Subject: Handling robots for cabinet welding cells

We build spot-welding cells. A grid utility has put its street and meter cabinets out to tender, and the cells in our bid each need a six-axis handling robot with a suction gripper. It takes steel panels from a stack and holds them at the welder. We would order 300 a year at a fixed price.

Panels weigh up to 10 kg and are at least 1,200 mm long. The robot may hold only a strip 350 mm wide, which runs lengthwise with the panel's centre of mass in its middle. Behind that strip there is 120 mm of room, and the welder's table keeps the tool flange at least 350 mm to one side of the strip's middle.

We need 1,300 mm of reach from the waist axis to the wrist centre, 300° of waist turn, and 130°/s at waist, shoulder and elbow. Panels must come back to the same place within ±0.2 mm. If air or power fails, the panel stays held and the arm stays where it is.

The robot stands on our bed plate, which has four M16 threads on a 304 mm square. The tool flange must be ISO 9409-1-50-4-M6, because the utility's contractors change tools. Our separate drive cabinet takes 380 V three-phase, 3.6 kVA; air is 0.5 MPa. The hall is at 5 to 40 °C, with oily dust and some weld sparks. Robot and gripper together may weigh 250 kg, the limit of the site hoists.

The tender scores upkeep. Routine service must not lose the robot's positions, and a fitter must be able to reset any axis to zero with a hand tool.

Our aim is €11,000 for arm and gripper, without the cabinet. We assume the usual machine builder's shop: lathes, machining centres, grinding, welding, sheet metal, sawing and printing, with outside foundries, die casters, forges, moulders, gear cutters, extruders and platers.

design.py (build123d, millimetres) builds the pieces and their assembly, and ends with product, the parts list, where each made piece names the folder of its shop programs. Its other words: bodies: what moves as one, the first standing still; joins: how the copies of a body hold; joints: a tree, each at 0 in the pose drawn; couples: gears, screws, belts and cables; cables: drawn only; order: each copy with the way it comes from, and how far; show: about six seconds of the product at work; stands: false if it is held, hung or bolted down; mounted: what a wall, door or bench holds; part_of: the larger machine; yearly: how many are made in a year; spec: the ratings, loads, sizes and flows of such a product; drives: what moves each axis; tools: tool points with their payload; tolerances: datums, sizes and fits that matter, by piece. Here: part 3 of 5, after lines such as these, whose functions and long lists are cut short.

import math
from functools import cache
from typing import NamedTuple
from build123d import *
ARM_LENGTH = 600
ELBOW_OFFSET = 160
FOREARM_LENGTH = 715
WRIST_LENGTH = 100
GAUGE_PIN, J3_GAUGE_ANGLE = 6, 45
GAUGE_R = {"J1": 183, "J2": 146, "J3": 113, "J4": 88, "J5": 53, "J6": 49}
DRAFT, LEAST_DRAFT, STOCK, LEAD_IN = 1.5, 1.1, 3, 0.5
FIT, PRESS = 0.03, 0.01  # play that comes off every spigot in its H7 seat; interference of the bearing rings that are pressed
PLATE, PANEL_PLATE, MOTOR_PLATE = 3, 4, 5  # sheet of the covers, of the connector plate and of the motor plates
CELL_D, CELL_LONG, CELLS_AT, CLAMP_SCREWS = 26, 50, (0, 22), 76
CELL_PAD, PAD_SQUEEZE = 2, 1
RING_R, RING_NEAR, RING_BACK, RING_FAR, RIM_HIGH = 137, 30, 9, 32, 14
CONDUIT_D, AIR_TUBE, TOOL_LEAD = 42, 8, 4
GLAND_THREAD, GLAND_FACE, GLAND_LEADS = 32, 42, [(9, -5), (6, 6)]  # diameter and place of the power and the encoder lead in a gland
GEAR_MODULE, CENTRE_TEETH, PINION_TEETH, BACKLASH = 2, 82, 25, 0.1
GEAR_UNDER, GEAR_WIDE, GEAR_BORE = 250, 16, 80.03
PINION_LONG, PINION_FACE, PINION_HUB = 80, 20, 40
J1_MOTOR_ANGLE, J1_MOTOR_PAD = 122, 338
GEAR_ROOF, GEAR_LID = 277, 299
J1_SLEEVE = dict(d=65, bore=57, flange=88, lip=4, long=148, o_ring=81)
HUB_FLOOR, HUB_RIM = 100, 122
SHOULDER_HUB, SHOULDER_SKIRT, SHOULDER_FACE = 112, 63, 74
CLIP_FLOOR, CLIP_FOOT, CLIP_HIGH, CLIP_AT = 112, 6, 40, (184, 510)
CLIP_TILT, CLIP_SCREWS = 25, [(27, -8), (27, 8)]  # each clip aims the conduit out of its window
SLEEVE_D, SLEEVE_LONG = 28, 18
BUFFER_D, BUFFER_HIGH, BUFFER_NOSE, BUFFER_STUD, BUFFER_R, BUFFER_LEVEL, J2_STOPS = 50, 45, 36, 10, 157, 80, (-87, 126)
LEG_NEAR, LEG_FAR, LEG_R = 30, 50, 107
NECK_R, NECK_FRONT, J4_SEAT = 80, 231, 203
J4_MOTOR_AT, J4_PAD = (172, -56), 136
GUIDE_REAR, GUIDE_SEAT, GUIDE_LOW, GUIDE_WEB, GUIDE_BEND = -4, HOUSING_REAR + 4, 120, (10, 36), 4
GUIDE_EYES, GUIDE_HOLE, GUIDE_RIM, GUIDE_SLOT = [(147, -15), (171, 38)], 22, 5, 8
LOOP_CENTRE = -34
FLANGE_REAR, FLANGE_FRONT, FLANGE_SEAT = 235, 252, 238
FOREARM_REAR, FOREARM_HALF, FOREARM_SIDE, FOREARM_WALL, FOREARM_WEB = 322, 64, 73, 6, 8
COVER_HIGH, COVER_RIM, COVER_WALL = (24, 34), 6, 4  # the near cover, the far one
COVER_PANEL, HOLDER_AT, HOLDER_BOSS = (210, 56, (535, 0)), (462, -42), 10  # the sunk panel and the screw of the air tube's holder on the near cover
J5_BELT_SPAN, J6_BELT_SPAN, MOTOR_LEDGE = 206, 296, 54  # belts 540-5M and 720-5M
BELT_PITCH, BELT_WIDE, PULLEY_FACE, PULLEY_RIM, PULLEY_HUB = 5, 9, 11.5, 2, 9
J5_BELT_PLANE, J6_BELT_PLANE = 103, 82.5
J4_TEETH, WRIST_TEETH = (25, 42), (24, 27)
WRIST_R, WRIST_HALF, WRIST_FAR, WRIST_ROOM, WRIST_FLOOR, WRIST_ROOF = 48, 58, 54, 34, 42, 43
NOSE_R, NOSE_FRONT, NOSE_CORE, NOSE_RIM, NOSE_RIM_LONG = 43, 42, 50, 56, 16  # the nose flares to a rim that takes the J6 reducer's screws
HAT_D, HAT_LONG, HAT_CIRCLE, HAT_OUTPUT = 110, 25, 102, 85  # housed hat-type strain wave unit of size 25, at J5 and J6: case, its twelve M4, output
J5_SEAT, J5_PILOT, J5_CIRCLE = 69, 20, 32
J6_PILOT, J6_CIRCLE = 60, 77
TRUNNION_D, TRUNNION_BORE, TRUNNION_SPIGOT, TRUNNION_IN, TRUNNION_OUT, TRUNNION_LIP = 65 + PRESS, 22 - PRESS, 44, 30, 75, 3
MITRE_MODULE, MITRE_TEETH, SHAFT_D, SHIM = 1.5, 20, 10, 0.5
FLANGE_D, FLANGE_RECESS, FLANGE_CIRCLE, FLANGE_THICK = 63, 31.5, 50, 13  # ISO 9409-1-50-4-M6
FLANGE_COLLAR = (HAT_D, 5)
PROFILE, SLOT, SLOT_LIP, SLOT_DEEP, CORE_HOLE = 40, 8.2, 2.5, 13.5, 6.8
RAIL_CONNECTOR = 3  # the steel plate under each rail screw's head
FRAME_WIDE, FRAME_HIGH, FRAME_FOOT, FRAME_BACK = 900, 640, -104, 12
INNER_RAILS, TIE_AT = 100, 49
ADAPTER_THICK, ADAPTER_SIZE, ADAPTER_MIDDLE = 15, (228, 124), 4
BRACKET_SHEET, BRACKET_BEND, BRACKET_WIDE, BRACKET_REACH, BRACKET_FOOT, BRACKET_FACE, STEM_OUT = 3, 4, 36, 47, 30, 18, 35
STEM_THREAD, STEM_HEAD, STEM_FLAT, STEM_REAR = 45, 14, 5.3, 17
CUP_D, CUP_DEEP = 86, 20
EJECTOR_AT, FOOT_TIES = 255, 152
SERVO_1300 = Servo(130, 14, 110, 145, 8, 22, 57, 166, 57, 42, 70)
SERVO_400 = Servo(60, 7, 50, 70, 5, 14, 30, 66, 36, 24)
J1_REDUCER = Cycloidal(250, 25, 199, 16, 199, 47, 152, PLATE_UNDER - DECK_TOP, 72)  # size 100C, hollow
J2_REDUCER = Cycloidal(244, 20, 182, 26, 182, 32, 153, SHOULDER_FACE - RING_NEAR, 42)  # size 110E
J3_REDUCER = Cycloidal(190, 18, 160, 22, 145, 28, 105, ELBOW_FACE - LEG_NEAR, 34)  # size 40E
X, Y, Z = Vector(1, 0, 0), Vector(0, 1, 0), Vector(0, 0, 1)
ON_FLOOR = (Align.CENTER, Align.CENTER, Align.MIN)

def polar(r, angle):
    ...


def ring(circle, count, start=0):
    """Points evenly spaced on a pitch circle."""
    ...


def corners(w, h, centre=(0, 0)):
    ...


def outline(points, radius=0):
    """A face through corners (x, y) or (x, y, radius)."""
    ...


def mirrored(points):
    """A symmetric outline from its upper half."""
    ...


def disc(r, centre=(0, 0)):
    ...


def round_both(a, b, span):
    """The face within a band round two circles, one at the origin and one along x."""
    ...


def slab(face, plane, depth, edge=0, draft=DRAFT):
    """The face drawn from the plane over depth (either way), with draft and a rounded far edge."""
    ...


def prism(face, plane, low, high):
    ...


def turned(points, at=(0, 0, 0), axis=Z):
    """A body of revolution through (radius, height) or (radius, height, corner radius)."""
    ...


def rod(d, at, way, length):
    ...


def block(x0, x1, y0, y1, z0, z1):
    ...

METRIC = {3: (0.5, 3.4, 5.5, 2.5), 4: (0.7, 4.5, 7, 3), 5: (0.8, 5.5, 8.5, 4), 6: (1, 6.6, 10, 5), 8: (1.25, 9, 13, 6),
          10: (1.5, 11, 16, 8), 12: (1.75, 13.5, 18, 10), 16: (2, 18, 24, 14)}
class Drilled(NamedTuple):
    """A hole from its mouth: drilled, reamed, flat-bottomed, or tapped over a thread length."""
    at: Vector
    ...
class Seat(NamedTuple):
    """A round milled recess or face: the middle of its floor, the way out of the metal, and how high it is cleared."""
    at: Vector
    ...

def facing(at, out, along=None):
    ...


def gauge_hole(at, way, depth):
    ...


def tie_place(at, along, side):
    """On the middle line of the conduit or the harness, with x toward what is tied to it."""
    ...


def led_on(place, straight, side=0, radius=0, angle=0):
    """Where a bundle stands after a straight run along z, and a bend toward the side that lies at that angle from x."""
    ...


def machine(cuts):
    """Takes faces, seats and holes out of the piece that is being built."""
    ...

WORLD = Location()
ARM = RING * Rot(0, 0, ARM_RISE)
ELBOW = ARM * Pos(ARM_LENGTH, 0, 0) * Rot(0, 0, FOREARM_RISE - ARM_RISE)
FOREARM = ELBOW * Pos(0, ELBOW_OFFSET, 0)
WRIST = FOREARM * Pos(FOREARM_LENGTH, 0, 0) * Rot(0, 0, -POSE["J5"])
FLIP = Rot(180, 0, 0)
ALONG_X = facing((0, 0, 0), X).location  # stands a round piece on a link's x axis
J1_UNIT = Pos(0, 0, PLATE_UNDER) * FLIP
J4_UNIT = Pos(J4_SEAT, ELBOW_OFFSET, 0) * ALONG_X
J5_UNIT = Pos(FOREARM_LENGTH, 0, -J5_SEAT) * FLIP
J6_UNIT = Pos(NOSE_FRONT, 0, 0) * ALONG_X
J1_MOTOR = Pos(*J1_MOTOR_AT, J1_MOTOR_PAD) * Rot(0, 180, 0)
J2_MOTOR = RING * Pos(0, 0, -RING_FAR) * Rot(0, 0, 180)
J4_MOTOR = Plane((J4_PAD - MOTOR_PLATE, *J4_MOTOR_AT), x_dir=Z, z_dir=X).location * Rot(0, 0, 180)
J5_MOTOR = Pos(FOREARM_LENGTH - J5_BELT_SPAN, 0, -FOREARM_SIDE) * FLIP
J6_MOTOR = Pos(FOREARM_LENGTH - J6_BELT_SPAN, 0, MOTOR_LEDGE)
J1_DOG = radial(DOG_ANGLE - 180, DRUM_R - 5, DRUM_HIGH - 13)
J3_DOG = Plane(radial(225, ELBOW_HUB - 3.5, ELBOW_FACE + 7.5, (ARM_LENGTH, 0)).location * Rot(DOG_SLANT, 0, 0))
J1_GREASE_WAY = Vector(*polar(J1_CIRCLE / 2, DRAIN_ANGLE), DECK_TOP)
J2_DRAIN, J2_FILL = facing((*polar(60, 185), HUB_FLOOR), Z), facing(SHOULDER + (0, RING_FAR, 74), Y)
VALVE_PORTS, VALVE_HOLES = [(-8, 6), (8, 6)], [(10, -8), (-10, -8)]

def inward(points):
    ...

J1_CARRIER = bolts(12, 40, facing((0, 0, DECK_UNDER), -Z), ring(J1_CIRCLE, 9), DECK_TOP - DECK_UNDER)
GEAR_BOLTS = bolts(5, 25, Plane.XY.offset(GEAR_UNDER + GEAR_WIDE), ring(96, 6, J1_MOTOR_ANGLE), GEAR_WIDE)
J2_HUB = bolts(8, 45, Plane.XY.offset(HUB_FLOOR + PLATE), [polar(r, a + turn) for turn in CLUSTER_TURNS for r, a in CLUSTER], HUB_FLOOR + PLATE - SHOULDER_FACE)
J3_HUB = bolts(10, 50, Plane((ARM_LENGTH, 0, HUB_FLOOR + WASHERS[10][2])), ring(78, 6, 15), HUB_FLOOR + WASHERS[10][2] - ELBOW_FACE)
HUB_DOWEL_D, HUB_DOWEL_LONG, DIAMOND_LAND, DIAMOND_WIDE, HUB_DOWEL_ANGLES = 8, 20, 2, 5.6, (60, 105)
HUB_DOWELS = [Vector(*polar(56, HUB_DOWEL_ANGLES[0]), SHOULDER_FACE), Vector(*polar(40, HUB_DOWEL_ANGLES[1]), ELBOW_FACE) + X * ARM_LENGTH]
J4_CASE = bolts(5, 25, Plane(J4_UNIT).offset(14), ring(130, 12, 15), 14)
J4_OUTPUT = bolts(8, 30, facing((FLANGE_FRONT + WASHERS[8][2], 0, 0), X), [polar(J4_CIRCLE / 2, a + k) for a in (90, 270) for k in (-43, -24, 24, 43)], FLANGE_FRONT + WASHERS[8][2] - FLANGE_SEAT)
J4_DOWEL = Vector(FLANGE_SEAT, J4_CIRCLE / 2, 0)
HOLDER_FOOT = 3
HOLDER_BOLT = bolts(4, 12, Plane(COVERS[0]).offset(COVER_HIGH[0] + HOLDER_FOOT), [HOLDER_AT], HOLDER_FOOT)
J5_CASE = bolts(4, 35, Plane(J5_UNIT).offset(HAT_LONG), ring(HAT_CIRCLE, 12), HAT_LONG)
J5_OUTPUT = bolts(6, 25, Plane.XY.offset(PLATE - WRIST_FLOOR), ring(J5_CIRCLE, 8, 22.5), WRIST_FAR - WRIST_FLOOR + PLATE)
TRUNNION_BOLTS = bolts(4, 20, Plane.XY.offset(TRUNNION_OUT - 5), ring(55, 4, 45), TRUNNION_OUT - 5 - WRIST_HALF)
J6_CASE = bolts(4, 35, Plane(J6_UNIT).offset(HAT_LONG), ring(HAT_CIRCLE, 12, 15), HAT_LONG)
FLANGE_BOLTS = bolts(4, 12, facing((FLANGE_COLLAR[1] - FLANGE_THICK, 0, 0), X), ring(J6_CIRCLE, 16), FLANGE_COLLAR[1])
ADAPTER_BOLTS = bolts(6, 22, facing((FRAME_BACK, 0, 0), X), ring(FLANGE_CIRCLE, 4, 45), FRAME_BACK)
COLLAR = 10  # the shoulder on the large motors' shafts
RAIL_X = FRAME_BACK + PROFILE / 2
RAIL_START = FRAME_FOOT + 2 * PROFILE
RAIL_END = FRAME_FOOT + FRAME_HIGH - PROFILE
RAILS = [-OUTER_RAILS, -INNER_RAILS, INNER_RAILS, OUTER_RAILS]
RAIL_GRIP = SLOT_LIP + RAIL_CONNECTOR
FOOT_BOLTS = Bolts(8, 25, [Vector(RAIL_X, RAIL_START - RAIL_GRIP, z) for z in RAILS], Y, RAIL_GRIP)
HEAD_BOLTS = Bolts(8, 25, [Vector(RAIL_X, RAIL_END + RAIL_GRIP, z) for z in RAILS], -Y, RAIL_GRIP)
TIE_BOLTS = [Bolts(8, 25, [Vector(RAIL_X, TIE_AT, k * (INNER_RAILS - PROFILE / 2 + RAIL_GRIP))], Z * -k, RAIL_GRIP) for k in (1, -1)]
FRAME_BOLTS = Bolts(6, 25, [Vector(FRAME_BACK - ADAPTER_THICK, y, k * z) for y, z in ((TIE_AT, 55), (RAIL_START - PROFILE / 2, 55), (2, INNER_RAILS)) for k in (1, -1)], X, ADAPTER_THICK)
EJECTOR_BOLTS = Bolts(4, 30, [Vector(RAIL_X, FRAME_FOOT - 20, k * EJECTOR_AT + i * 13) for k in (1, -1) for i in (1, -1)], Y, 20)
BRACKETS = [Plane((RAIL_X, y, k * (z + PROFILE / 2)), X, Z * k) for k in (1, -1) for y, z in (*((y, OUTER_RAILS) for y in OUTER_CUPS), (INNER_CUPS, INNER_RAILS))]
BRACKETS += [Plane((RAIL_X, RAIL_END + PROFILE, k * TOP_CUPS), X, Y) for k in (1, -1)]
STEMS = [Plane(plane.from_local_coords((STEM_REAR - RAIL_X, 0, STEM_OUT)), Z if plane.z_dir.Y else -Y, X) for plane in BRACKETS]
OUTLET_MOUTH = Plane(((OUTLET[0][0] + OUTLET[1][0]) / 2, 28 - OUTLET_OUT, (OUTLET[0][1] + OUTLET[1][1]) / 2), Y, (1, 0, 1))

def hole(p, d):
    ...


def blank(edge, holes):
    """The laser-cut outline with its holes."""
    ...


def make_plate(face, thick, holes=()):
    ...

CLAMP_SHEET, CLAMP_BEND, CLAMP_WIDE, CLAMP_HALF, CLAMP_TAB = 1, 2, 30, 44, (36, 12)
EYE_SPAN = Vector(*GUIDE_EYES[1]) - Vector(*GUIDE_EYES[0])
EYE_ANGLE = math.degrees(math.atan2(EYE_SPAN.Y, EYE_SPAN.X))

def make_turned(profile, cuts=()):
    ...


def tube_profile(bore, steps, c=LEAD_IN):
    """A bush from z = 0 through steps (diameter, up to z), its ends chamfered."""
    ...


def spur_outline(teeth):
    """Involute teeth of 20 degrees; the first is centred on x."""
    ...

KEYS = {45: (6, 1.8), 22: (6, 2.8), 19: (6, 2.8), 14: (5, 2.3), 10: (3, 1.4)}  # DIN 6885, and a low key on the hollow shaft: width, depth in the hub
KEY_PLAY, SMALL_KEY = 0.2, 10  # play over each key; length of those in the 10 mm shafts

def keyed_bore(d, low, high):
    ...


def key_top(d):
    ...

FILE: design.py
def fitted_key(d, low, high):
    """The key that comes in a motor's or a reducer's shaft."""
    half = KEYS[d][0] / 2 - 0.02
    return block(d / 2 - 3, key_top(d), -half, half, low, high)


def key_place(z):
    """The floor of a keyseat in a 10 mm shaft."""
    return Plane((key_top(SHAFT_D) - KEYS[SHAFT_D][0], 0, z), Z, X).location


def make_small_key():
    wide = KEYS[SHAFT_D][0]
    return make_plate(SlotOverall(SMALL_KEY, wide).face(), wide)


def make_keyed_shaft(profile, seats):
    key = make_small_key()
    with BuildPart() as shaft:
        add(turned(profile))
        add([key_place(z) * key for z in seats], mode=Mode.SUBTRACT)
    return shaft.part


def make_waist_pinion():
    with BuildPart() as pinion:
        Cylinder(PINION_HUB / 2, PINION_LONG - PINION_FACE, align=ON_FLOOR)
        extrude(Plane.XY.offset(PINION_LONG - PINION_FACE) * spur_outline(PINION_TEETH), PINION_FACE, dir=Z)
        add(keyed_bore(SERVO_1300.shaft, 0, PINION_LONG), mode=Mode.SUBTRACT)
    return pinion.part


GROOVE_D, GROOVE_DEEP, GROOVE_TIP = 3.2, 2.1, 0.5  # HTD 5M; the tips are round, to clear the fillets at the roots of the belt's teeth


def pulley_radius(teeth):
    return round(teeth * BELT_PITCH / (2 * math.pi) - 0.57, 2)


def groove_points(teeth):
    """Across the groove that lies along x: land, flank, root, flank and land, with an arc from each to the next."""
    r = pulley_radius(teeth)
    bottom, tip, apart = r - GROOVE_DEEP + GROOVE_D / 2, r - GROOVE_TIP, GROOVE_D / 2 + GROOVE_TIP
    angle = math.degrees(math.acos((bottom ** 2 + tip ** 2 - apart ** 2) / (2 * bottom * tip)))
    flank = X * bottom + (Vector(*polar(tip, angle)) - X * bottom).normalized() * GROOVE_D / 2
    return mirrored([polar(r, angle), (flank.X, flank.Y), (r - GROOVE_DEEP, 0)])


class Pulley(NamedTuple):
    """Teeth from z = 0, then a rim, then a hub if it has one; a key drives it, and a set screw on the key holds it along the shaft."""
    teeth: int
    bore: float
    hub: float = 0

    @property
    def profile(self):
        r, rim = pulley_radius(self.teeth), PULLEY_FACE + PULLEY_RIM
        hub = [(self.hub / 2, rim), (self.hub / 2, rim + PULLEY_HUB)] if self.hub else []
        top = rim + PULLEY_HUB * bool(self.hub)
        return [(self.bore / 2, LEAD_IN), (self.bore / 2 + LEAD_IN, 0), (r, 0), (r, PULLEY_FACE), (round(r + 3), PULLEY_FACE), (round(r + 3), rim), *hub, (self.bore / 2 + LEAD_IN, top), (self.bore / 2, top - LEAD_IN)]

    @property
    def screw_hole(self):
        r = self.hub / 2 if self.hub else pulley_radius(self.teeth)
        z = PULLEY_FACE + PULLEY_RIM + PULLEY_HUB / 2 if self.hub else PULLEY_FACE / 2
        return Drilled(Vector(r, 0, z), -X, 4, r - self.bore / 2 + 3, thread=r - self.bore / 2 + 1.5)

    def screw(self, long):
        return Plane((key_top(self.bore) + long, 0, self.screw_hole.at.Z), z_dir=X).location


J4_DRIVER, J4_DRIVEN = Pulley(J4_TEETH[0], SERVO_400.shaft, 30), Pulley(J4_TEETH[1], 45)
WRIST_DRIVER, WRIST_DRIVEN = Pulley(WRIST_TEETH[0], SERVO_400.shaft, 30), Pulley(WRIST_TEETH[1], SHAFT_D)


@cache
def make_pulley(pulley):
    points, out = groove_points(pulley.teeth), pulley_radius(pulley.teeth) + 1
    with BuildSketch() as gap:
        with BuildLine():
            RadiusArc(*points[:2], GROOVE_TIP)
            ThreePointArc(*points[1:4])
            RadiusArc(*points[3:], GROOVE_TIP)
            Polyline(points[-1], (out, points[-1][1]), (out, points[0][1]), points[0])
        make_face()
    with BuildPart() as wheel:
        add(turned(pulley.profile))
        with BuildSketch():
            with PolarLocations(0, pulley.teeth):
                add(gap.sketch)
        extrude(amount=PULLEY_FACE, mode=Mode.SUBTRACT)
        add(keyed_bore(pulley.bore, 0, PULLEY_FACE + PULLEY_RIM + PULLEY_HUB), mode=Mode.SUBTRACT)
        machine([pulley.screw_hole])
    return wheel.part


def trunnion_profile():
    bore, spigot, seat, c = TRUNNION_BORE / 2, (TRUNNION_SPIGOT - FIT) / 2, TRUNNION_D / 2, LEAD_IN
    step, long = WRIST_HALF - TRUNNION_IN, TRUNNION_OUT - TRUNNION_IN
    return [(9, 6), (bore, 6), (bore, c), (bore + c, 0), (spigot - c, 0), (spigot, c), (spigot, step), (seat - c, step), (seat, step + c),
            (seat, long - TRUNNION_LIP), (35, long - TRUNNION_LIP), (35, long), (bore + c, long), (bore, long - c), (bore, long - 6), (9, long - 6)]


TRUNNION_PROFILE = trunnion_profile()
TRUNNION_AT = Pos(0, 0, TRUNNION_IN)
TRUNNION_CUTS = [*TRUNNION_BOLTS.on(TRUNNION_AT).clear(), *TRUNNION_BOLTS.on(TRUNNION_AT).sunk(5)]


def make_trunnion():
    """Carries the wrist in the near cheek's bearing, which is pressed up to its flange, and the cross shaft in two bearings 6900."""
    return make_turned(TRUNNION_PROFILE, TRUNNION_CUTS)


SHAFT_START, PULLEY_SEAT = 11, 12.5
J5_PULLEY_START, J6_PULLEY_START = J5_BELT_PLANE - PULLEY_FACE / 2 - J5_SEAT, J6_BELT_PLANE - PULLEY_FACE / 2
MITRE_KEY = 23  # from the wrist centre
SHAFT_PROFILE = tube_profile(0, [(SHAFT_D + PRESS, TRUNNION_OUT - SHAFT_START), (13, J6_PULLEY_START - SHAFT_START), (SHAFT_D - FIT / 3, J6_PULLEY_START + PULLEY_SEAT - SHAFT_START)])
SHAFT_KEYS = [MITRE_KEY - SHAFT_START, J6_BELT_PLANE - SHAFT_START]


def make_cross_shaft():
    return make_keyed_shaft(SHAFT_PROFILE, SHAFT_KEYS)


FLANGE_AT = Pos(-FLANGE_THICK, 0, 0) * ALONG_X
FLANGE_PROFILE = [(10, LEAD_IN), (10 + LEAD_IN, 0), (FLANGE_COLLAR[0] / 2 - LEAD_IN, 0), (FLANGE_COLLAR[0] / 2, LEAD_IN), (FLANGE_COLLAR[0] / 2, FLANGE_COLLAR[1]),
                  ((FLANGE_D - FIT) / 2, FLANGE_COLLAR[1]), ((FLANGE_D - FIT) / 2, FLANGE_THICK - LEAD_IN), ((FLANGE_D - FIT) / 2 - LEAD_IN, FLANGE_THICK),
                  (FLANGE_RECESS / 2 + LEAD_IN, FLANGE_THICK), (FLANGE_RECESS / 2, FLANGE_THICK - LEAD_IN), (FLANGE_RECESS / 2, FLANGE_THICK - 6), (10, FLANGE_THICK - 6)]
FLANGE_CUTS = [*FLANGE_BOLTS.on(FLANGE_AT).clear(), *ADAPTER_BOLTS.on(FLANGE_AT).tapped(FLANGE_THICK + 2),
               Drilled(Vector(FLANGE_CIRCLE / 2, 0, FLANGE_THICK), -Z, 6, FLANGE_THICK + 2, "ream"), gauge_hole((0, GAUGE_R["J6"], FLANGE_COLLAR[1]), -Z, FLANGE_COLLAR[1] + 2)]


def make_tool_flange():
    """ISO 9409-1-50-4-M6."""
    return make_turned(FLANGE_PROFILE, FLANGE_CUTS)


STEM_NECK = STEM_THREAD + 2 + STEM_HEAD
STEM_PROFILE = [(0, 0), (3.2, 0), (4, 0.8), (4, STEM_THREAD), (3, STEM_THREAD), (3, STEM_THREAD + 2), (STEM_HEAD / 2, STEM_THREAD + 2), (STEM_HEAD / 2, STEM_NECK),
                (4, STEM_NECK), (4, STEM_NECK + 4), (5.5, STEM_NECK + 4), (5.5, STEM_NECK + 6), (4.5, STEM_NECK + 7), (0, STEM_NECK + 7)]
STEM_PORT = STEM_THREAD + 2 + STEM_HEAD / 2
STEM_CUTS = [Drilled(Vector(0, 0, STEM_NECK + 7), -Z, 3, 15), Drilled(Vector(STEM_HEAD / 2, 0, STEM_PORT), -X, 9, STEM_HEAD / 2 - STEM_FLAT, "flat"),  # the flat is for the barb's washer
             Drilled(Vector(STEM_FLAT, 0, STEM_PORT), -X, 5, 7.3, thread=5.3)]


def make_cup_stem():
    return make_turned(STEM_PROFILE, STEM_CUTS)


# ================================================================ the gripper's frame
def slot_outline(centre, angle):
    """One T-slot of the 40 series, in the side that looks along the angle."""
    half = PROFILE / 2
    side = [(half + 1, SLOT / 2), (half - SLOT_LIP, SLOT / 2), (half - SLOT_LIP, 10), (13, 10), (half - SLOT_DEEP, 4.5)]
    return Pos(*centre) * Rot(0, 0, angle) * outline(mirrored(side))


@cache
def rail_section(cells):
    """Slotted profile, 40 x 40 or 40 x 80."""
    centres = [(0, (k - (cells - 1) / 2) * PROFILE) for k in range(cells)]
    with BuildSketch() as section:
        RectangleRounded(PROFILE, cells * PROFILE, 2)
        add([slot_outline(c, a) for c in centres for a in (0, 180)] + [slot_outline(centres[0], 270), slot_outline(centres[-1], 90)], mode=Mode.SUBTRACT)
        with Locations(*centres):
            Circle(CORE_HOLE / 2, mode=Mode.SUBTRACT)
        with GridLocations(PROFILE - 10, cells * PROFILE - 10, 2, 2):
            Circle(3.2, mode=Mode.SUBTRACT)
        if cells > 1:
            add(outline(mirrored([(17.5, 7.5), (12, 7.5), (5, 13.5), (-5, 13.5), (-12, 7.5), (-17.5, 7.5)])), mode=Mode.SUBTRACT)
    return section.face()


class Rail(NamedTuple):
    """A length of profile along z, centred on its origin."""
    cells: int
    long: float
    tapped_ends: bool
    key_holes: tuple = ()

    @property
    def holes(self):
        ends = [Drilled(Vector(0, 0, k * self.long / 2), Z * -k, 8, 30, thread=27) for k in (1, -1) if self.tapped_ends]
        floor = self.cells * PROFILE / 2 - SLOT_DEEP
        return ends + [Drilled(Vector(0, floor, z), -Y, 7.5, 2 * floor + 1) for z in self.key_holes]


RAIL_MIDDLE = (RAIL_START + RAIL_END) / 2
FOOT_RAIL = Rail(2, FRAME_WIDE, False, tuple(RAILS))
HEAD_RAIL = Rail(1, FRAME_WIDE, False, tuple(RAILS))
OUTER_RAIL = Rail(1, RAIL_END - RAIL_START, True)
INNER_RAIL = Rail(1, RAIL_END - RAIL_START, True, (TIE_AT - RAIL_MIDDLE,))
TIE_RAIL = Rail(1, 2 * INNER_RAILS - PROFILE, True)


@cache
def make_rail(rail):
    with BuildPart() as length:
        extrude(rail_section(rail.cells), rail.long / 2, both=True)
        machine(rail.holes)
    return length.part


ADAPTER_AT = Plane((FRAME_BACK, 0, 0), x_dir=Z, z_dir=-X).location  # its z looks at the wrist
ADAPTER_CUTS = [Seat(Z * FRAME_BACK, Z, FLANGE_D, ADAPTER_THICK - FRAME_BACK, True), *FRAME_BOLTS.on(ADAPTER_AT).clear(),
                *[Drilled(p + Z * FRAME_BACK, -Z, METRIC[6][1], FRAME_BACK + 0.5) for p in ADAPTER_BOLTS.on(ADAPTER_AT).seats],
                Drilled(Vector(0, FLANGE_CIRCLE / 2, FRAME_BACK), -Z, 6.05, FRAME_BACK + 2, "ream"),
                Drilled(Vector(GAUGE_R["J6"], 0, ADAPTER_THICK), -Z, METRIC[GAUGE_PIN][1], ADAPTER_THICK + 0.5)]  # the last lets the gauge pin through


def adapter_blank():
    return outline(corners(*ADAPTER_SIZE, (0, ADAPTER_MIDDLE)), 6)


def make_adapter():
    return make_plate(adapter_blank(), ADAPTER_THICK, ADAPTER_CUTS)


# ================================================================ bought parts, modelled to their catalogue sizes
def socket(key, top, deep):
    return prism(outline(ring(key / math.cos(math.pi / 6), 6)), Plane.XY, top - deep, top)


@cache
def make_cap_screw(d, length):
    head, key = METRIC[d][2:]
    with BuildPart() as screw:
        add(turned([(0, -length), (d / 2 - 0.4, -length), (d / 2, 0.4 - length), (d / 2, 0), (head / 2, 0), (head / 2, 0.9 * d), (head / 2 - 0.1 * d, d), (0, d)]))
        add(socket(key, d, 0.55 * d), mode=Mode.SUBTRACT)
    return screw.part


@cache
def make_button_screw(d, length):
    with BuildPart() as screw:
        with BuildSketch(Plane.XZ):
            with BuildLine():
                Polyline((0.36 * d, 0.55 * d), (0, 0.55 * d), (0, -length), (d / 2 - 0.4, -length), (d / 2, 0.4 - length), (d / 2, 0), (0.875 * d, 0), (0.875 * d, 0.08 * d))
                ThreePointArc((0.875 * d, 0.08 * d), (0.68 * d, 0.38 * d), (0.36 * d, 0.55 * d))
            make_face()
        revolve(axis=Axis.Z)
        add(socket(0.62 * d, 0.55 * d, 0.33 * d), mode=Mode.SUBTRACT)
    return screw.part


@cache
def make_set_screw(d, length):
    with BuildPart() as screw:
        add(turned([(0, -length), (d / 2 - 0.45, -length), (d / 2, 0.45 - length), (d / 2, 0), (0, 0)]))
        add(socket(d / 2, 0, 0.39 * length), mode=Mode.SUBTRACT)
    return screw.part


def make_nut(d, flats, high):
    with BuildPart() as nut:
        extrude(outline(ring(flats / math.cos(math.pi / 6), 6)), high)
        Cylinder(d / 2, 3 * high, mode=Mode.SUBTRACT)
    return nut.part


def make_ring(bore, outer, wide):
    return make_turned([(bore / 2, 0), (outer / 2, 0), (outer / 2, wide), (bore / 2, wide)])


def make_dowel(d, length):
    return make_turned(tube_profile(0, [(d, length)], 0.6))


def make_diamond_pin():
    """The round shank, which is pressed in, lies below z = 0; the head bears on two lands, toward +y and -y."""
    r, half = HUB_DOWEL_D / 2, HUB_DOWEL_LONG / 2
    head, shank = r - FIT / 2, r + PRESS / 2
    with BuildPart() as pin:
        add(turned([(0, 0), (head, 0), (head, half - 2), (head - 0.8, half), (0, half)]))
        extrude(outline(mirrored([(DIAMOND_WIDE / 2, 0), (DIAMOND_LAND / 2, r), (-DIAMOND_LAND / 2, r), (-DIAMOND_WIDE / 2, 0)])), half, mode=Mode.INTERSECT)
        add(turned([(0, -half), (shank - LEAD_IN, -half), (shank, LEAD_IN - half), (shank, 0), (0, 0)]))
    return pin.part


def raceway(r, wide, play=0):
    low, high = 0.35 * wide + play, 0.65 * wide - play
    return [(r, low), (r - 0.8, low), (r - 0.8, high), (r, high)]


def make_inner_ring(bore, outer, wide):
    r = bore / 2 + 0.16 * (outer - bore)
    return make_turned([(bore / 2, 0), (r, 0), *raceway(r, wide), (r, wide), (bore / 2, wide)])


def make_outer_ring(bore, outer, wide):
    inner, race = bore / 2 + 0.16 * (outer - bore) + 0.05, outer / 2 - 0.16 * (outer - bore)
    return make_turned([(inner, 0.3), (race, 0.3), (race, 0), (outer / 2, 0), (outer / 2, wide), (race, wide), (race, wide - 0.3), (inner, wide - 0.3), *raceway(inner, wide, 0.02)[::-1]])


BEARING_6816, BEARING_6813, BEARING_6900 = (80, 100 - FIT / 2, 10), (65, 85 - FIT / 2, 10), (10, 22, 6)  # the large outer rings slide in their H7 seats


def make_stop_sleeve(on):
    """Stretched over a stop pin or dog."""
    return make_turned(tube_profile(on - 0.4, [(SLEEVE_D, SLEEVE_LONG)], 1))


def make_buffer():
    """Bonded to a steel plate with a stud."""
    return make_turned([(0, -BUFFER_STUD), (4, -BUFFER_STUD), (4, 0), (BUFFER_D / 2, 0), (BUFFER_D / 2, BUFFER_HIGH / 2), (BUFFER_NOSE / 2, BUFFER_HIGH, 3), (0, BUFFER_HIGH)])


def make_lip_seal(bore, outer, wide, dust_lip=0):
    a, b = bore / 2, outer / 2 + 0.15  # the rubber rim is oversize
    lip = [(b, wide), (dust_lip / 2, wide), (dust_lip / 2, wide + 3.6), (a + 2, wide + 3.6)] if dust_lip else [(b, wide), (a + 2, wide)]
    return make_turned([(a - 0.3, 2), (a + 2, 0.5), (a + 3.5, 0.5), (a + 3.5, wide - 2), (b - 2, wide - 2), (b - 2, 0), (b, 0), *lip])


O_CORD, O_GROOVE = 2.5, (2, 3.3)
SLEEVE_SEAL = J1_SLEEVE["o_ring"] + 2 * O_GROOVE[0]


def make_o_ring(pilot):
    with BuildPart() as o_ring:
        Torus(pilot / 2 - O_GROOVE[0] + O_CORD / 2, O_CORD / 2)
    return o_ring.part


def groove(pilot, z):
    r, (deep, wide) = pilot / 2, O_GROOVE
    return turned([(r - deep, z - wide / 2), (r + 1, z - wide / 2), (r + 1, z + wide / 2), (r - deep, z + wide / 2)])


def motor_section(servo, less=0):
    """Round on the large motors; on the small ones a square with its corners cut back for the screws."""
    half = servo.square / 2 - less
    if servo.square > 60:
        return disc(half)
    cut = (servo.circle / 2 - METRIC[servo.screw][2] / 2 - 0.7 - less) * math.sqrt(2) - half
    return outline([p for a in range(4) for p in (tuple(Vector(half, k * cut).rotate(Axis.Z, 90 * a))[:2] for k in (-1, 1))], servo.square / 12)


def encoder_radius(servo):
    return 0.34 * servo.square if servo.square > 60 else servo.square / 2 - 1.5


def plug_foot(servo, encoder):
    return Vector(0, encoder_radius(servo) - 2.5, -servo.stator - servo.brake - servo.encoder / 2) if encoder else Vector(0, servo.square / 2 - 4, 22 - servo.stator)


def motor_plug(servo, encoder):
    """A socket on the motor's side with its keyed plug."""
    _, side, z = plug_foot(servo, encoder)
    if servo.square > 60:
        return [block(-15, 15, side - 4, side + 6, z - 15, z + 15), turned([(0, 0), (11, 0), (11, 12), (13, 12), (13, 22), (9, 26), (7, 34), (0, 34)], (0, side, z), Y)]
    return [block(-9, 9, side - 2, side + 8, z - 8, z + 8), block(-7, 7, side + 8, side + 14, z - 6, z + 6)]


def plug_end(servo, encoder):
    return plug_foot(servo, encoder) + Y * (34 if servo.square > 60 else 14)


@cache
def make_stator(servo):
    large, room = servo.square > 60, 0.25 * servo.square
    with BuildPart() as case:
        extrude(outline(corners(servo.square, servo.square), servo.square / 10), -servo.flange)
        extrude(motor_section(servo), -servo.stator)
        Cylinder((servo.pilot - FIT) / 2, 7 if large else 3, align=ON_FLOOR)
        add(motor_plug(servo, False))
        if large:
            add(groove(servo.pilot, 3.5), mode=Mode.SUBTRACT)
        add([rod(servo.shaft + 7, (0, 0, -20), Z, 30), rod(2 * room + 1, (0, 0, -servo.stator), Z, servo.stator - 16)], mode=Mode.SUBTRACT)
        machine([Drilled(Vector(*p, 0), -Z, METRIC[servo.screw][1], servo.flange, "flat") for p in ring(servo.circle, 4, 45)])
    return case.part


@cache
def make_brake(servo):
    with BuildPart() as brake:
        extrude(Plane.XY.offset(-servo.stator) * motor_section(servo, 0.6), -servo.brake)
        if servo.ears:
            add([turned([(0, 0), (3.5, 0), (3.5, 4), (7, 4), (7, 18, 2), (0, 18)], (*p, -servo.stator - servo.brake - 3.5)) for p in ring(servo.square + 4, 4, servo.ears)])
        add(rod(servo.shaft + 0.2, (0, 0, -servo.stator), -Z, servo.brake), mode=Mode.SUBTRACT)
    return brake.part


@cache
def make_encoder(servo):
    start = -servo.stator - servo.brake
    with BuildPart() as encoder:
        add(slab(disc(encoder_radius(servo)), Plane.XY.offset(start), -servo.encoder, servo.square / 25, 0))
        add(motor_plug(servo, True))
        add(rod(8.2, (0, 0, start), -Z, 12), mode=Mode.SUBTRACT)
    return encoder.part


@cache
def make_rotor(servo):
    r, room, end, large = (servo.shaft - 0.02) / 2, 0.25 * servo.square, -servo.stator - servo.brake, servo.square > 60
    collar = COLLAR if large else 3
    with BuildPart() as rotor:
        add(turned([(0, end - 10), (4, end - 10), (4, end + 1), (r, end + 1), (r, 0.2 - servo.stator), (room, 0.2 - servo.stator), (room, -16.2), (r + 3.4, -16.2), (r + 3.4, collar), (r, collar),
                    (r, servo.reach - 0.5), (r - 0.5, servo.reach), (0, servo.reach)]))
        add(fitted_key(servo.shaft, collar + 4, servo.reach - 3))
        if large:
            add(rod(6, (0, 0, servo.reach), -Z, 18), mode=Mode.SUBTRACT)
    return rotor.part


def blind(screws, place=WORLD):
    """A bought part's tapped holes for these screws."""
    return [h._replace(kind="flat", depth=h.thread + 0.5) for h in screws.on(place).tapped()]


def threads(holes):
    return [{"male": False, "d": h.d, "pitch": h.pitch, "from": list(h.at), "to": list(h.at + h.way * h.thread)} for h in holes if h.thread]


def male(d, pitch, start, end):
    return [{"male": True, "d": d, "pitch": pitch, "from": [0, 0, start], "to": [0, 0, end]}]


RACE = (2, 14, 6)


def make_reducer_case(size, screws):
    pilot, bore = (size.pilot - FIT) / 2, size.carrier / 2 + 0.02
    race = [(bore, RACE[1] + 0.02), (bore + RACE[2], RACE[1] + 0.02), (bore + RACE[2], RACE[0] - 0.02), (bore, RACE[0] - 0.02)]
    with BuildPart() as case:
        add(turned([(bore, -size.sunk), (pilot - 1, -size.sunk), (pilot, 1 - size.sunk), (pilot, 0), (size.outer / 2, 0), (size.outer / 2, size.flange - 1), (size.outer / 2 - 1, size.flange),
                    (size.nose / 2, size.flange), (size.nose / 2, size.nose_high), (bore, size.nose_high), *race]))
        add(groove(size.pilot, -7), mode=Mode.SUBTRACT)
        machine([h._replace(kind="flat", depth=size.flange) for h in screws.clear()])
    return case.part


def make_reducer_carrier(size, holes):
    d, start = size.carrier - FIT, size.sunk - 2
    return make_turned(tube_profile(size.bore, [(d, start + RACE[0]), (d + 2 * RACE[2], start + RACE[1]), (d, start + size.face)], 0.8), holes)


def carrier_place(unit, size):
    return unit * Pos(0, 0, 2 - size.sunk)


J1_CARRIER_AT = carrier_place(J1_UNIT, J1_REDUCER)
J2_CARRIER_AT = carrier_place(Pos(0, 0, RING_NEAR), J2_REDUCER)
J3_CARRIER_AT = carrier_place(Pos(ARM_LENGTH, 0, LEG_NEAR), J3_REDUCER)
J1_CARRIER_HOLES, J2_CARRIER_HOLES, J3_CARRIER_HOLES = (  # threads, then the holes for dowels and the mouths of the grease ways
    [*blind(screws, place), *(Drilled(Plane(place).to_local_coords(p), -Z, 8, 10, "flat") for p in plain)]
    for screws, place, plain in ((J1_CARRIER, J1_CARRIER_AT, [J1_GREASE_WAY]), (J2_HUB, J2_CARRIER_AT, [HUB_DOWELS[0], J2_DRAIN.offset(SHOULDER_FACE - HUB_FLOOR).origin]),
                                 (J3_HUB, J3_CARRIER_AT, HUB_DOWELS[1:])))
CENTRE_TUBE_AT = Pos(0, 0, GEAR_UNDER) * Rot(0, 0, J1_MOTOR_ANGLE)
CENTRE_TUBE_HOLES = blind(GEAR_BOLTS, CENTRE_TUBE_AT)


def make_centre_tube():
    """The hollow input of the waist's reducer; its own teeth and the reducer's inside stay undrawn."""
    top, seat = GEAR_ROOF + 10 - GEAR_UNDER, (BEARING_6816[0] + PRESS) / 2
    return make_turned([(33.5, -50), (35.7, -50), (35.7, -23.8), (42, -23.8), (42, -14), (54, -14), (54, 0), (seat, 0), (seat, top), (33.5, top)], CENTRE_TUBE_HOLES)


def make_input_gear(servo, size, motor_gap, screw):
    """The input gear that comes with a reducer, from the motor's flange."""
    end, seat = motor_gap + size.face - 4, servo.reach + screw.grip
    with BuildPart() as gear:
        add(turned([(3.3, servo.reach + 2), (0.1 + servo.shaft / 2, servo.reach + 2), (0.1 + servo.shaft / 2, servo.reach), (servo.shaft / 2 - 1, servo.reach), (servo.shaft / 2 - 1, COLLAR), (size.bore / 2 - 1.5, COLLAR),
                    (size.bore / 2 - 1.5, end - 14), (size.bore / 2 - 0.4, end - 14), (size.bore / 2 - 0.4, end), (5.5, end), (5.5, seat), (3.3, seat)]))
        add(keyed_bore(servo.shaft, COLLAR, servo.reach + 1), mode=Mode.SUBTRACT)
    return gear.part


def make_stepped(points, holes=()):
    """A reducer's part from (radius, from z, to z) steps round a bore."""
    (bore, *steps) = points
    return make_turned([(bore, steps[0][1]), *(p for r, a, b in steps for p in ((r, a), (r, b))), (bore, steps[-1][2])], holes)


def flange_holes(screws, unit):
    return [h._replace(kind="flat", depth=screws.grip) for h in screws.on(unit).clear()]


J4_OUTPUT_HOLES = [*blind(J4_OUTPUT, Pos(J4_SEAT, 0, 0) * ALONG_X), Drilled(Vector(J4_DOWEL.Y, 0, FLANGE_SEAT - J4_SEAT), -Z, 8, 10, "flat")]
J5_OUTPUT_HOLES = blind(J5_OUTPUT, Pos(0, 0, -J5_SEAT) * FLIP)
J6_OUTPUT_AT = Pos(NOSE_FRONT - WRIST_LENGTH, 0, 0) * ALONG_X
J6_OUTPUT_HOLES = blind(FLANGE_BOLTS, J6_OUTPUT_AT)


def make_j4_case():
    return make_turned([(23.5, -33), (46, -33), (46, -10), (57.98, -10), (57.98, 0), (70.98, 0), (70.98, 14), (46, 14), (46, -8), (23.5, -8)], flange_holes(J4_CASE, J4_UNIT))


def make_j4_output():
    return make_stepped([23, (45.7, -7.8, 14.2), (55.98, 14.2, FLANGE_SEAT - J4_SEAT)], J4_OUTPUT_HOLES)


def make_j4_input():
    with BuildPart() as shaft:
        add(make_stepped([18, (22.48, -55, -42.5), (23.3, -42.5, -8), (22.7, -8, 28)]))
        add(fitted_key(J4_DRIVEN.bore, -54.5, -43))
    return shaft.part

def make_j5_case():
    r, bore, top = (HAT_D - FIT) / 2, HAT_OUTPUT / 2 + 0.2, HAT_LONG
    return make_turned([(bore, 0), (r, 0), (r, top), (20, top), (20, top + 2), (7.2, top + 2), (7.2, 19), (bore, 19)], flange_holes(J5_CASE, J5_UNIT))


def make_j5_output():
    face, pilot = WRIST_FAR - J5_SEAT, (J5_PILOT - FIT / 2) / 2
    return make_turned([(0, face - 6), (pilot - LEAD_IN, face - 6), (pilot, face - 5.5), (pilot, face), (41, face), (41, -9), (HAT_OUTPUT / 2, -9), (HAT_OUTPUT / 2, 18.8), (7.2, 18.8), (7.2, -2), (0, -2)], J5_OUTPUT_HOLES)


def make_j5_input():
    r, start, end = (SHAFT_D - FIT / 3) / 2, J5_PULLEY_START, J5_PULLEY_START + PULLEY_SEAT
    return make_keyed_shaft([(0, -1.8), (7, -1.8), (7, start), (r, start), (r, end), (0, end)], [J5_BELT_PLANE - J5_SEAT])


def make_j6_case():
    """The input side's cover, the hat's brim and the crossed-roller bearing's outer ring."""
    r, bore, pilot, rear = HAT_D / 2, HAT_OUTPUT / 2 + 0.2, (J6_PILOT - FIT) / 2, TRUNNION_IN + 1 - NOSE_FRONT
    return make_turned([(7.2, rear), (pilot, rear), (pilot, 0), (r, 0), (r, HAT_LONG), (bore, HAT_LONG), (bore, 6), (7.2, 6)],
                       [*flange_holes(J6_CASE, J6_UNIT), gauge_hole((0, GAUGE_R["J6"], HAT_LONG), -Z, 10)])


def make_j6_output():
    """The bearing's inner ring, the circular spline and its cover."""
    r, face = HAT_OUTPUT / 2, WRIST_LENGTH - FLANGE_THICK - NOSE_FRONT
    return make_turned([(7.2, 6.2), (r, 6.2), (r, face), (9.98, face), (9.98, face + 3), (0, face + 3), (0, 36), (7.2, 36)], J6_OUTPUT_HOLES)


def make_j6_input():
    r, end, shoulder = (SHAFT_D - FIT / 3) / 2, SHAFT_START - NOSE_FRONT, TRUNNION_IN - NOSE_FRONT
    return make_keyed_shaft([(0, end), (r, end), (r, shoulder), (7, shoulder), (7, 35.8), (0, 35.8)], [MITRE_KEY - NOSE_FRONT])


MITRE_SCREW = Drilled(Vector(12, 0, MITRE_KEY), -X, 4, 6.5, "flat", 6)


@cache
def make_mitre_gear():
    """Module 1.5, 20 teeth, about the pitch cone's apex; a shim behind it sets the backlash. The spiral teeth are drawn straight."""
    pitch, m = MITRE_MODULE * MITRE_TEETH / 2, MITRE_MODULE
    toe, c = 0.68, math.sqrt(0.5)

    def flank(scale):
        widths = [(-1.4 * m, 0.9 * m), (-0.5 * m, 0.86 * m), (0, 0.73 * m), (0.5 * m, 0.53 * m), (m, 0.28 * m)]
        points = [(h, k * w) for k in (1, -1) for h, w in widths[::k]]
        return Wire.make_polygon([Vector(pitch + h * c, w, pitch - h * c) * scale for h, w in points])

    root = (pitch - 1.25 * m * c, pitch + 1.25 * m * c)
    tooth = Solid.make_loft([flank(toe), flank(1)], True)
    with BuildPart() as gear:
        add(turned([(5, root[1] * toe), (root[0] * toe, root[1] * toe), root, (12, root[1] + 1.7), (12, TRUNNION_IN - SHIM), (5, TRUNNION_IN - SHIM)]))
        add([tooth.rotate(Axis.Z, 360 * k / MITRE_TEETH) for k in range(MITRE_TEETH)])
        add(keyed_bore(SHAFT_D, 0, TRUNNION_IN), mode=Mode.SUBTRACT)
        machine([MITRE_SCREW])
    return gear.part


def make_belt(teeth, span):
    """A toothed belt's back, round a pulley at the origin and another along x."""
    a, b = (pulley_radius(n) for n in teeth)
    with BuildPart() as belt:
        extrude(blank(round_both(a + 1.8, b + 1.8, span), [round_both(a + 0.02, b + 0.02, span)]), BELT_WIDE / 2, both=True)
    return belt.part


def make_gland():
    """Split, so that it closes round two leads that already have their plugs."""
    r = GLAND_THREAD / 2
    return make_turned([(12.5, -10), (r, -10), (r, 0), (20, 0), (20, 6), (r, 6), (r, 8), (19.5, 8), (19.5, 24), (15, 30), (0, 30), (0, 14), (12.5, 14)],
                       [Drilled(Vector(x, 0, 30), -Z, d, 17, "flat") for d, x in GLAND_LEADS])


def make_sleeve_guard():
    """Keeps the leads off the edges at both ends of the waist's bore."""
    r = J1_SLEEVE["bore"] / 2 + 0.03
    return make_turned([(26, -10), (r - LEAD_IN, -10), (r, LEAD_IN - 10), (r, 0), (32, 0), (32, 4, 1), (26, 4, 4)])


def make_access_plug():
    return make_turned(tube_profile(0, [(METRIC[8][1] + 0.3, 6)]))


def make_blanking_plug():
    return make_turned([(0, -1), (11, -1), (11, -10), (12, -10), (12.8, -8), (12.8, 0), (14.5, 0), (14, 1.2), (0, 2)])


def make_conduit_gland():
    return make_turned([(16, -12), (20, -12), (20, 0), (27, 0), (27, 6), (25, 6), (25, 24), (CONDUIT_D / 2, 24), (CONDUIT_D / 2, 4), (16, 4)])


CLIP_EYE = Plane((0, 0, CLIP_HIGH), Y, (math.cos(math.radians(CLIP_TILT)), 0, math.sin(math.radians(CLIP_TILT))))


def make_conduit_clip():
    """A leaning ring on a foot with two screws; the conduit can turn in it."""
    with BuildPart() as clip:
        extrude(outline(corners(32, 28, (20, 0)), 6), CLIP_FOOT)
        add(prism(outline([(6, 1), (20, 1), (14, 24), (3, 20)]), Plane.XZ, -11, 11))
        add(prism(disc(CONDUIT_D / 2 + 4), CLIP_EYE, -7, 7))
        add([prism(disc(CONDUIT_D / 2), CLIP_EYE, -15, 15), *(rod(METRIC[5][1], (*p, 0), Z, CLIP_FOOT) for p in CLIP_SCREWS)], mode=Mode.SUBTRACT)
    return clip.part


def make_conduit_lock():
    """A horseshoe that sits in a corrugation, behind the wall of the turret's outlet."""
    return make_plate(blank(disc(CONDUIT_D / 2 + 6), [disc(CONDUIT_D / 2), outline(corners(20, 60, (-20, 0)))]), 5)


def make_tie(d, beside, wide, sunk=0):
    """Round the conduit, sunk into a corrugation, and the air tube; or round the harness and its bar."""
    a, b, span = d / 2 - sunk, beside / 2, (d + beside) / 2
    with BuildPart() as tie:
        extrude(blank(round_both(a + 1.4, b + 1.4, span), [round_both(a, b, span)]), wide / 2, both=True)
    return tie.part


HOLDER_BAND, HOLDER_WIDE, LEAD_ASIDE = HOLDER_FOOT / 2, 10, (AIR_TUBE + TOOL_LEAD) / 2
HOLDER_EYE = Vector(0, -18, HOLDER_BAND + TOOL_LEAD + AIR_TUBE / 2)


def make_tube_holder():
    """A band round the air tube and the lead under it, which run along its x; one screw draws its two ends together."""
    eye, tube, lead = Plane(HOLDER_EYE, -Z, X), AIR_TUBE / 2, TOOL_LEAD / 2
    with BuildPart() as holder:
        extrude(outline([(-HOLDER_WIDE / 2, HOLDER_EYE.Y), (HOLDER_WIDE / 2, HOLDER_EYE.Y), (HOLDER_WIDE / 2, 5, 4), (-HOLDER_WIDE / 2, 5, 4)]), HOLDER_FOOT)
        add(prism(round_both(tube + HOLDER_BAND, lead + HOLDER_BAND, LEAD_ASIDE), eye, -HOLDER_WIDE / 2, HOLDER_WIDE / 2))
        add(prism(round_both(tube, lead, LEAD_ASIDE), eye, -HOLDER_WIDE, HOLDER_WIDE), mode=Mode.SUBTRACT)
        Cylinder(METRIC[HOLDER_BOLT.d][1] / 2, 3 * HOLDER_FOOT, mode=Mode.SUBTRACT)
    return holder.part


WRIST_LEADS = list(zip((6, 5, 6, 5), ring(13, 4, 45)))  # diameter, and place in the forearm's neck
GATHERED = 0.78  # in a tie or in the lead guide, the leads of a bundle lie so much nearer to its middle


def make_lead_grommet():
    """Slit; it grips the wrist's leads in the forearm's neck, so that their twist stays off the plugs."""
    with BuildPart() as grommet:
        add(turned([(0, 0), (21, 0), (23, 3), (23, 12), (0, 12)]))
        add([rod(d, (*p, 0), Z, 12) for d, p in WRIST_LEADS], mode=Mode.SUBTRACT)
    return grommet.part


def make_guide_bushing():
    """Slit, with a barb that snaps in behind the sheet; the leads slide and turn in it."""
    r, bore = GUIDE_HOLE / 2 - 0.1, GUIDE_HOLE / 2 - 2
    return make_turned([(bore, -2, 1.5), (r + 2, -2), (r + 2, 0), (r, 0), (r, PLATE + 0.2), (r + 0.6, PLATE + 0.2), (r - 0.5, PLATE + 3), (bore, PLATE + 3, 1)])


def make_guide_grommet():
    """Slit; it grips the wrist's leads in the guide's foot, so that their twist stays out of the conduit."""
    r = GUIDE_HOLE / 2 + 0.2
    with BuildPart() as grommet:
        add(turned([(0, -4), (r + 2.5, -4), (r + 2.5, 0), (r, 0), (r, PLATE), (r + 1, PLATE), (r - 1, PLATE + 5), (0, PLATE + 5)]))
        add([rod(d, Vector(*p) * GATHERED - Z * 4, Z, PLATE + 9) for d, p in WRIST_LEADS], mode=Mode.SUBTRACT)
    return grommet.part


def make_heavy_connector():
    """Bulkhead housing of size 24 with its insert, two latches, and the grip panel to which the leads are tied."""
    with BuildPart() as housing:
        extrude(outline(corners(140, 43), 5), 6)
        extrude(outline(corners(118, 43), 5), 29)
        extrude(outline(corners(104, 33), 2), -15)
        add(block(-50, 50, -7.5, -5.5, -45, -15))
        extrude(Plane.XY.offset(29) * outline(corners(110, 35), 3), -12, mode=Mode.SUBTRACT)
        with BuildSketch(Plane.XY.offset(17)):
            with GridLocations(8, 11, 12, 2):
                Rectangle(2.5, 2.5)
        extrude(amount=9)
        add([prism(outline([(k * 36, 12), (k * 50, 12), (k * 64, 36), (k * 56, 40), (k * 36, 26)], 2), Plane.XZ, i * 21.5, i * 24) for k in (1, -1) for i in (1, -1)])
        machine([Drilled(Vector(*p, 6), -Z, 4.5, 6, "flat") for p in corners(130, 32)])
    return housing.part


def make_air_bulkhead():
    return make_turned([(4, -14), (5.4, -14), (5.4, -5), (6, -5), (6, 0), (9, 0), (9, 6), (7, 6), (7, 16), (7.5, 16), (7.5, 19), (4, 19)])


def make_user_socket():
    return make_turned([(0, -10), (7, -10), (7, -5), (8, -5), (8, 0), (13, 0), (13, 4), (10.5, 4), (10.5, 12), (12.5, 12), (12.5, 26), (9, 28), (9, 24), (0, 24)])


def make_air_valve():
    with BuildPart() as valve:
        add([block(-16, 16, -14, 14, 0, 22), block(-38, -16, -8, 8, 2, 20), *(rod(13, (*p, 22), Z, 9) for p in inward(VALVE_PORTS))])
        add([rod(AIR_TUBE, (*p, 31), -Z, 14) for p in inward(VALVE_PORTS)], mode=Mode.SUBTRACT)
        machine([Drilled(Vector(*p, 22), -Z, 3.4, 22, "flat") for p in inward(VALVE_HOLES)])
    return valve.part


def make_earth_lug():
    return make_plate(blank(outline([(-5, -5), (5, -5), (5, 5), (2, 16), (-2, 16), (-5, 5)], 1.5), [hole((0, 0), 4.3)]), 1)


def make_cell():
    return make_turned([(0, 0), (CELL_D / 2, 0, 2), (CELL_D / 2, CELL_LONG, 2), (0, CELL_LONG)])


def make_cell_pad():
    return make_plate(outline(corners(CLAMP_TAB[0], CELL_PAD + PAD_SQUEEZE)), CLAMP_TAB[1] - CLAMP_BEND)


def make_slot_nut(d):
    """Sliding nut for slot 8; z = 0 is the rail's face, x runs along the slot."""
    with BuildPart() as nut:
        add(prism(outline([(-3.9, -0.5), (3.9, -0.5), (3.9, -SLOT_LIP), (8, -SLOT_LIP), (8, -8), (-8, -8), (-8, -SLOT_LIP), (-3.9, -SLOT_LIP)]), Plane.YZ, -8, 8))
        Cylinder(d / 2, 20, mode=Mode.SUBTRACT)
    return nut.part


def make_rail_connector():
    """Lies behind the lips of one rail's slot; its two tongues stand in the other rail's slots and keep it from twisting."""
    end, tongue, high = PROFILE / 2 - 0.2, PROFILE / 2 - SLOT_LIP, RAIL_GRIP + 3
    with BuildPart() as connector:
        extrude(blank(outline(corners(2 * end, 18), 2), [hole((0, 0), 8.4)]), RAIL_CONNECTOR)
        add([block(a, b, -4, 4, 0, high) for a, b in ((tongue, end), (-end, -tongue))])
    return connector.part


def make_suction_cup():
    """The cleats on its floor bear on the sheet, and let the oil out between them."""
    r = CUP_D / 2
    with BuildPart() as cup:
        add(turned([(3.88, 0), (9, 0), (10, 5, 3), (26, 8, 8), (r, CUP_DEEP - 1), (r - 0.7, CUP_DEEP), (27, 12.5), (26, 14), (24, 12), (8, 10), (5.5, 7.5), (5.5, 4), (3.88, 4)]))
        add([block(9, 23, -1.5, 1.5, 9, 14).rotate(Axis.Z, 45 * k) for k in range(8)])
    return cup.part


def make_barb():
    return make_turned([(1.25, -4), (2.5, -4), (2.5, 0), (4, 0), (4, 4), (2, 4), (2, 7), (2.4, 7), (1.9, 11), (1.25, 11)])


EJECTOR_PLUG = (0, -47, 10)


def make_ejector():
    """Venturi block under the foot rail: supply toward -x, silencer toward +x; toward -y two vacuum ports, and between them the release valve and the switch with their plug."""
    with BuildPart() as ejector:
        extrude(outline(corners(46, 30), 2), 20)
        add([turned([(0, 0), (7, 0), (7, 8), (6, 8), (6, 18), (0, 18)], (-23, 0, 10), -X), *[rod(11, (k * 12, -15, 10), -Y, 12) for k in (1, -1)]])
        add([block(-5, 5, -37, -15, 1, 19), rod(9, EJECTOR_PLUG, Y, 10)])
        add([rod(8, (-41, 0, 10), X, 14), *[rod(6, (k * 12, -27, 10), Y, 9) for k in (1, -1)], rod(10, (23, 0, 10), -X, 6)], mode=Mode.SUBTRACT)
        machine([Drilled(Vector(k * 13, 0, 20), -Z, 4.5, 20, "flat") for k in (1, -1)])
    return ejector.part


def make_silencer():
    return make_turned([(0, -5), (5, -5), (5, 0), (7.5, 0), (7.5, 5), (6.5, 5), (5, 26), (0, 26)])


def make_tube_fork(d):
    """Push-in Y fitting: one tube in at z = 0, two out."""
    r = d / 2 + 2
    with BuildPart() as fork:
        add([rod(2 * r, (0, 0, 0), Z, 16), *[rod(2 * r, (k * (r - 0.5), 0, 13), Z, 21) for k in (1, -1)]])
        add([rod(d, (0, 0, 0), Z, 10), *[rod(d, (k * (r - 0.5), 0, 24), Z, 10) for k in (1, -1)]], mode=Mode.SUBTRACT)
    return fork.part


def make_cable_tie(cells):
    """Round a rail and the tube behind it."""
    half = cells * PROFILE / 2
    band = [(20, half, 2), (-20, half, 2), (-28, 0, 4), (-20, -half, 2), (20, -half, 2)]
    inside = outline([(x + 0.1 * math.copysign(1, x), y + 0.1 * (y > 0) - 0.1 * (y < 0), r / 2) for x, y, r in band])
    return make_plate(blank(outline([(x + 1.2 * math.copysign(1, x), y + 1.2 * (y > 0) - 1.2 * (y < 0), r) for x, y, r in band]), [inside]), 3.6)


# ================================================================ where the copies stand
QUARTER = Rot(0, 0, 90)
J1_ROTOR = J1_MOTOR * Rot(0, 0, 180 - J1_MOTOR_ANGLE)
J1_PINION = J1_ROTOR * Pos(0, 0, COLLAR)
LARGE_MOTORS = [J1_MOTOR, J2_MOTOR]
WRIST_MOTORS = [FOREARM * J5_MOTOR, FOREARM * J6_MOTOR]
WRIST_STATORS = [WRIST_MOTORS[0] * Rot(0, 0, -90), WRIST_MOTORS[1] * QUARTER]
J4_STATOR = ELBOW * J4_MOTOR * QUARTER
J4_BELT_PLANE = J4_SEAT - 42.5 - PULLEY_RIM - PULLEY_FACE / 2
J4_DRIVER_AT = ELBOW * J4_MOTOR * Pos(0, 0, J4_BELT_PLANE + PULLEY_FACE / 2 - J4_PAD + MOTOR_PLATE) * FLIP
J4_DRIVEN_AT = ELBOW * J4_UNIT * Pos(0, 0, J4_BELT_PLANE - PULLEY_FACE / 2 - J4_SEAT)
J4_SPAN = Vector(0, ELBOW_OFFSET - J4_MOTOR_AT[0], -J4_MOTOR_AT[1])
WRIST_BELTS = [motor * Pos(0, 0, high) for motor, high in zip(WRIST_MOTORS, (J5_BELT_PLANE - FOREARM_SIDE, J6_BELT_PLANE - MOTOR_LEDGE))]
WRIST_DRIVERS = [belt * Pos(0, 0, PULLEY_FACE / 2) * FLIP for belt in WRIST_BELTS]
WRIST_DRIVENS = [FOREARM * J5_UNIT * Pos(0, 0, J5_PULLEY_START), WRIST * Pos(0, 0, J6_PULLEY_START)]
J6_SHAFT = WRIST * ALONG_X * Rot(0, 0, 180 / MITRE_TEETH)
MITRES = [WRIST, J6_SHAFT]
SMALL_KEYS = [*(pulley * key_place(PULLEY_FACE / 2) for pulley in WRIST_DRIVENS), *(gear * key_place(MITRE_KEY) for gear in MITRES)]
SET_SCREWS = [J4_DRIVER_AT * J4_DRIVER.screw(6), *(p * WRIST_DRIVER.screw(6) for p in WRIST_DRIVERS), *(p * WRIST_DRIVEN.screw(6) for p in WRIST_DRIVENS),
              *(p * facing((key_top(SHAFT_D) + 6, 0, MITRE_KEY), X).location for p in MITRES)]
SHAFT_BEARINGS = [WRIST * Pos(0, 0, z) for z in (TRUNNION_IN, TRUNNION_OUT - BEARING_6900[2])]
CHEEK_BEARING = FOREARM * Pos(FOREARM_LENGTH, 0, TRUNNION_OUT - TRUNNION_LIP - BEARING_6813[2])
DOGS = [J1_DOG.location, ARM * J3_DOG.location]
DIAMOND_PINS = [*(ARM * Pos(p) * Rot(0, 0, angle) for p, angle in zip(HUB_DOWELS, HUB_DOWEL_ANGLES)), FOREARM * Pos(J4_DOWEL) * ALONG_X * Rot(180, 0, 0)]
TUBE_HOLDER = Plane((*HOLDER_AT, FOREARM_SIDE + COVER_HIGH[0]), (1, 1, 0), Z)
EJECTORS = [Plane((RAIL_X, FRAME_FOOT - 20 * (k > 0), k * EJECTOR_AT), Z * k, Y * k) for k in (1, -1)]
RAIL_FORKS = [Plane((FRAME_BACK - 5.2, 200 if z > 0 else 150, z), Z, Y) for z in RAILS]
FEED_FORK = Plane((RAIL_X, -176, 16), X, (0, -0.6, -0.8))
TIES = [(y, z) for z, heights in zip(RAILS, ((128, 300), (128, 210, 300), (178, 320, 476), (178, 320))) for y in heights]
STEM_NUTS = [stem.offset(RAIL_X - STEM_REAR + BRACKET_FACE + k) for k in (-BRACKET_SHEET - 4, 0) for stem in STEMS]


def slot_nut(screws, along):
    return [Plane(p + screws.way * screws.grip, along(p), -screws.way) for p in screws.seats]


FRAME_NUTS = slot_nut(FRAME_BOLTS, lambda p: Y if abs(p.Z) == INNER_RAILS else Z)
BRACKET_NUTS = [Plane(plane.origin, plane.y_dir, plane.z_dir) for plane in BRACKETS]
EJECTOR_NUTS = slot_nut(EJECTOR_BOLTS, lambda p: Z)
RAIL_BOLTS = [*TIE_BOLTS, FOOT_BOLTS, HEAD_BOLTS]
RAIL_CONNECTORS = [Plane(p, X.cross(each.way), each.way) for each in RAIL_BOLTS for p in each.seats]
TURRET_TIES = [tie_place((46, -150, 374), (0.77, -0.29, 0.57), (0.3, -1, -0.8)), tie_place((104, -197, 456), (0.22, -0.38, 0.9), (0.3, -1, -0.3))]
ARM_TIES = [tie_place((36, -2, 210), (0.94, -0.31, -0.15), (-0.4, -0.8, 0.6)), tie_place((139, -5, 173), (0.9, 0.14, -0.42), (0.3, -1, 0.5)),
            tie_place((548, -5, 181), (0.63, -0.19, 0.75), (0.2, -1, -0.45))]
ELBOW_TIES = [tie_place((108, 29, 327), (0.72, 0.67, 0.23), (0.75, -0.65, -0.14)), tie_place((158, 89, 316), (0.46, 0.76, -0.49), (0.86, -0.49, 0.11)),
              tie_place((152, 150, 189), (-0.45, -0.12, -0.88), X)]
CONDUIT_LOCK = OUTLET_MOUTH.offset(-17.5)
LEAD_GROMMET = Plane((FOREARM_REAR - 7, 0, 0), Y, X)
GUIDE_BUSHINGS = [facing((GUIDE_REAR, *p), X) for p in GUIDE_EYES]
ROLL_LOOP = [led_on(GUIDE_BUSHINGS[0], LOOP_CENTRE - GUIDE_REAR, EYE_ANGLE, EYE_SPAN.length / 2, angle) for angle in range(-180, 1, 45)]
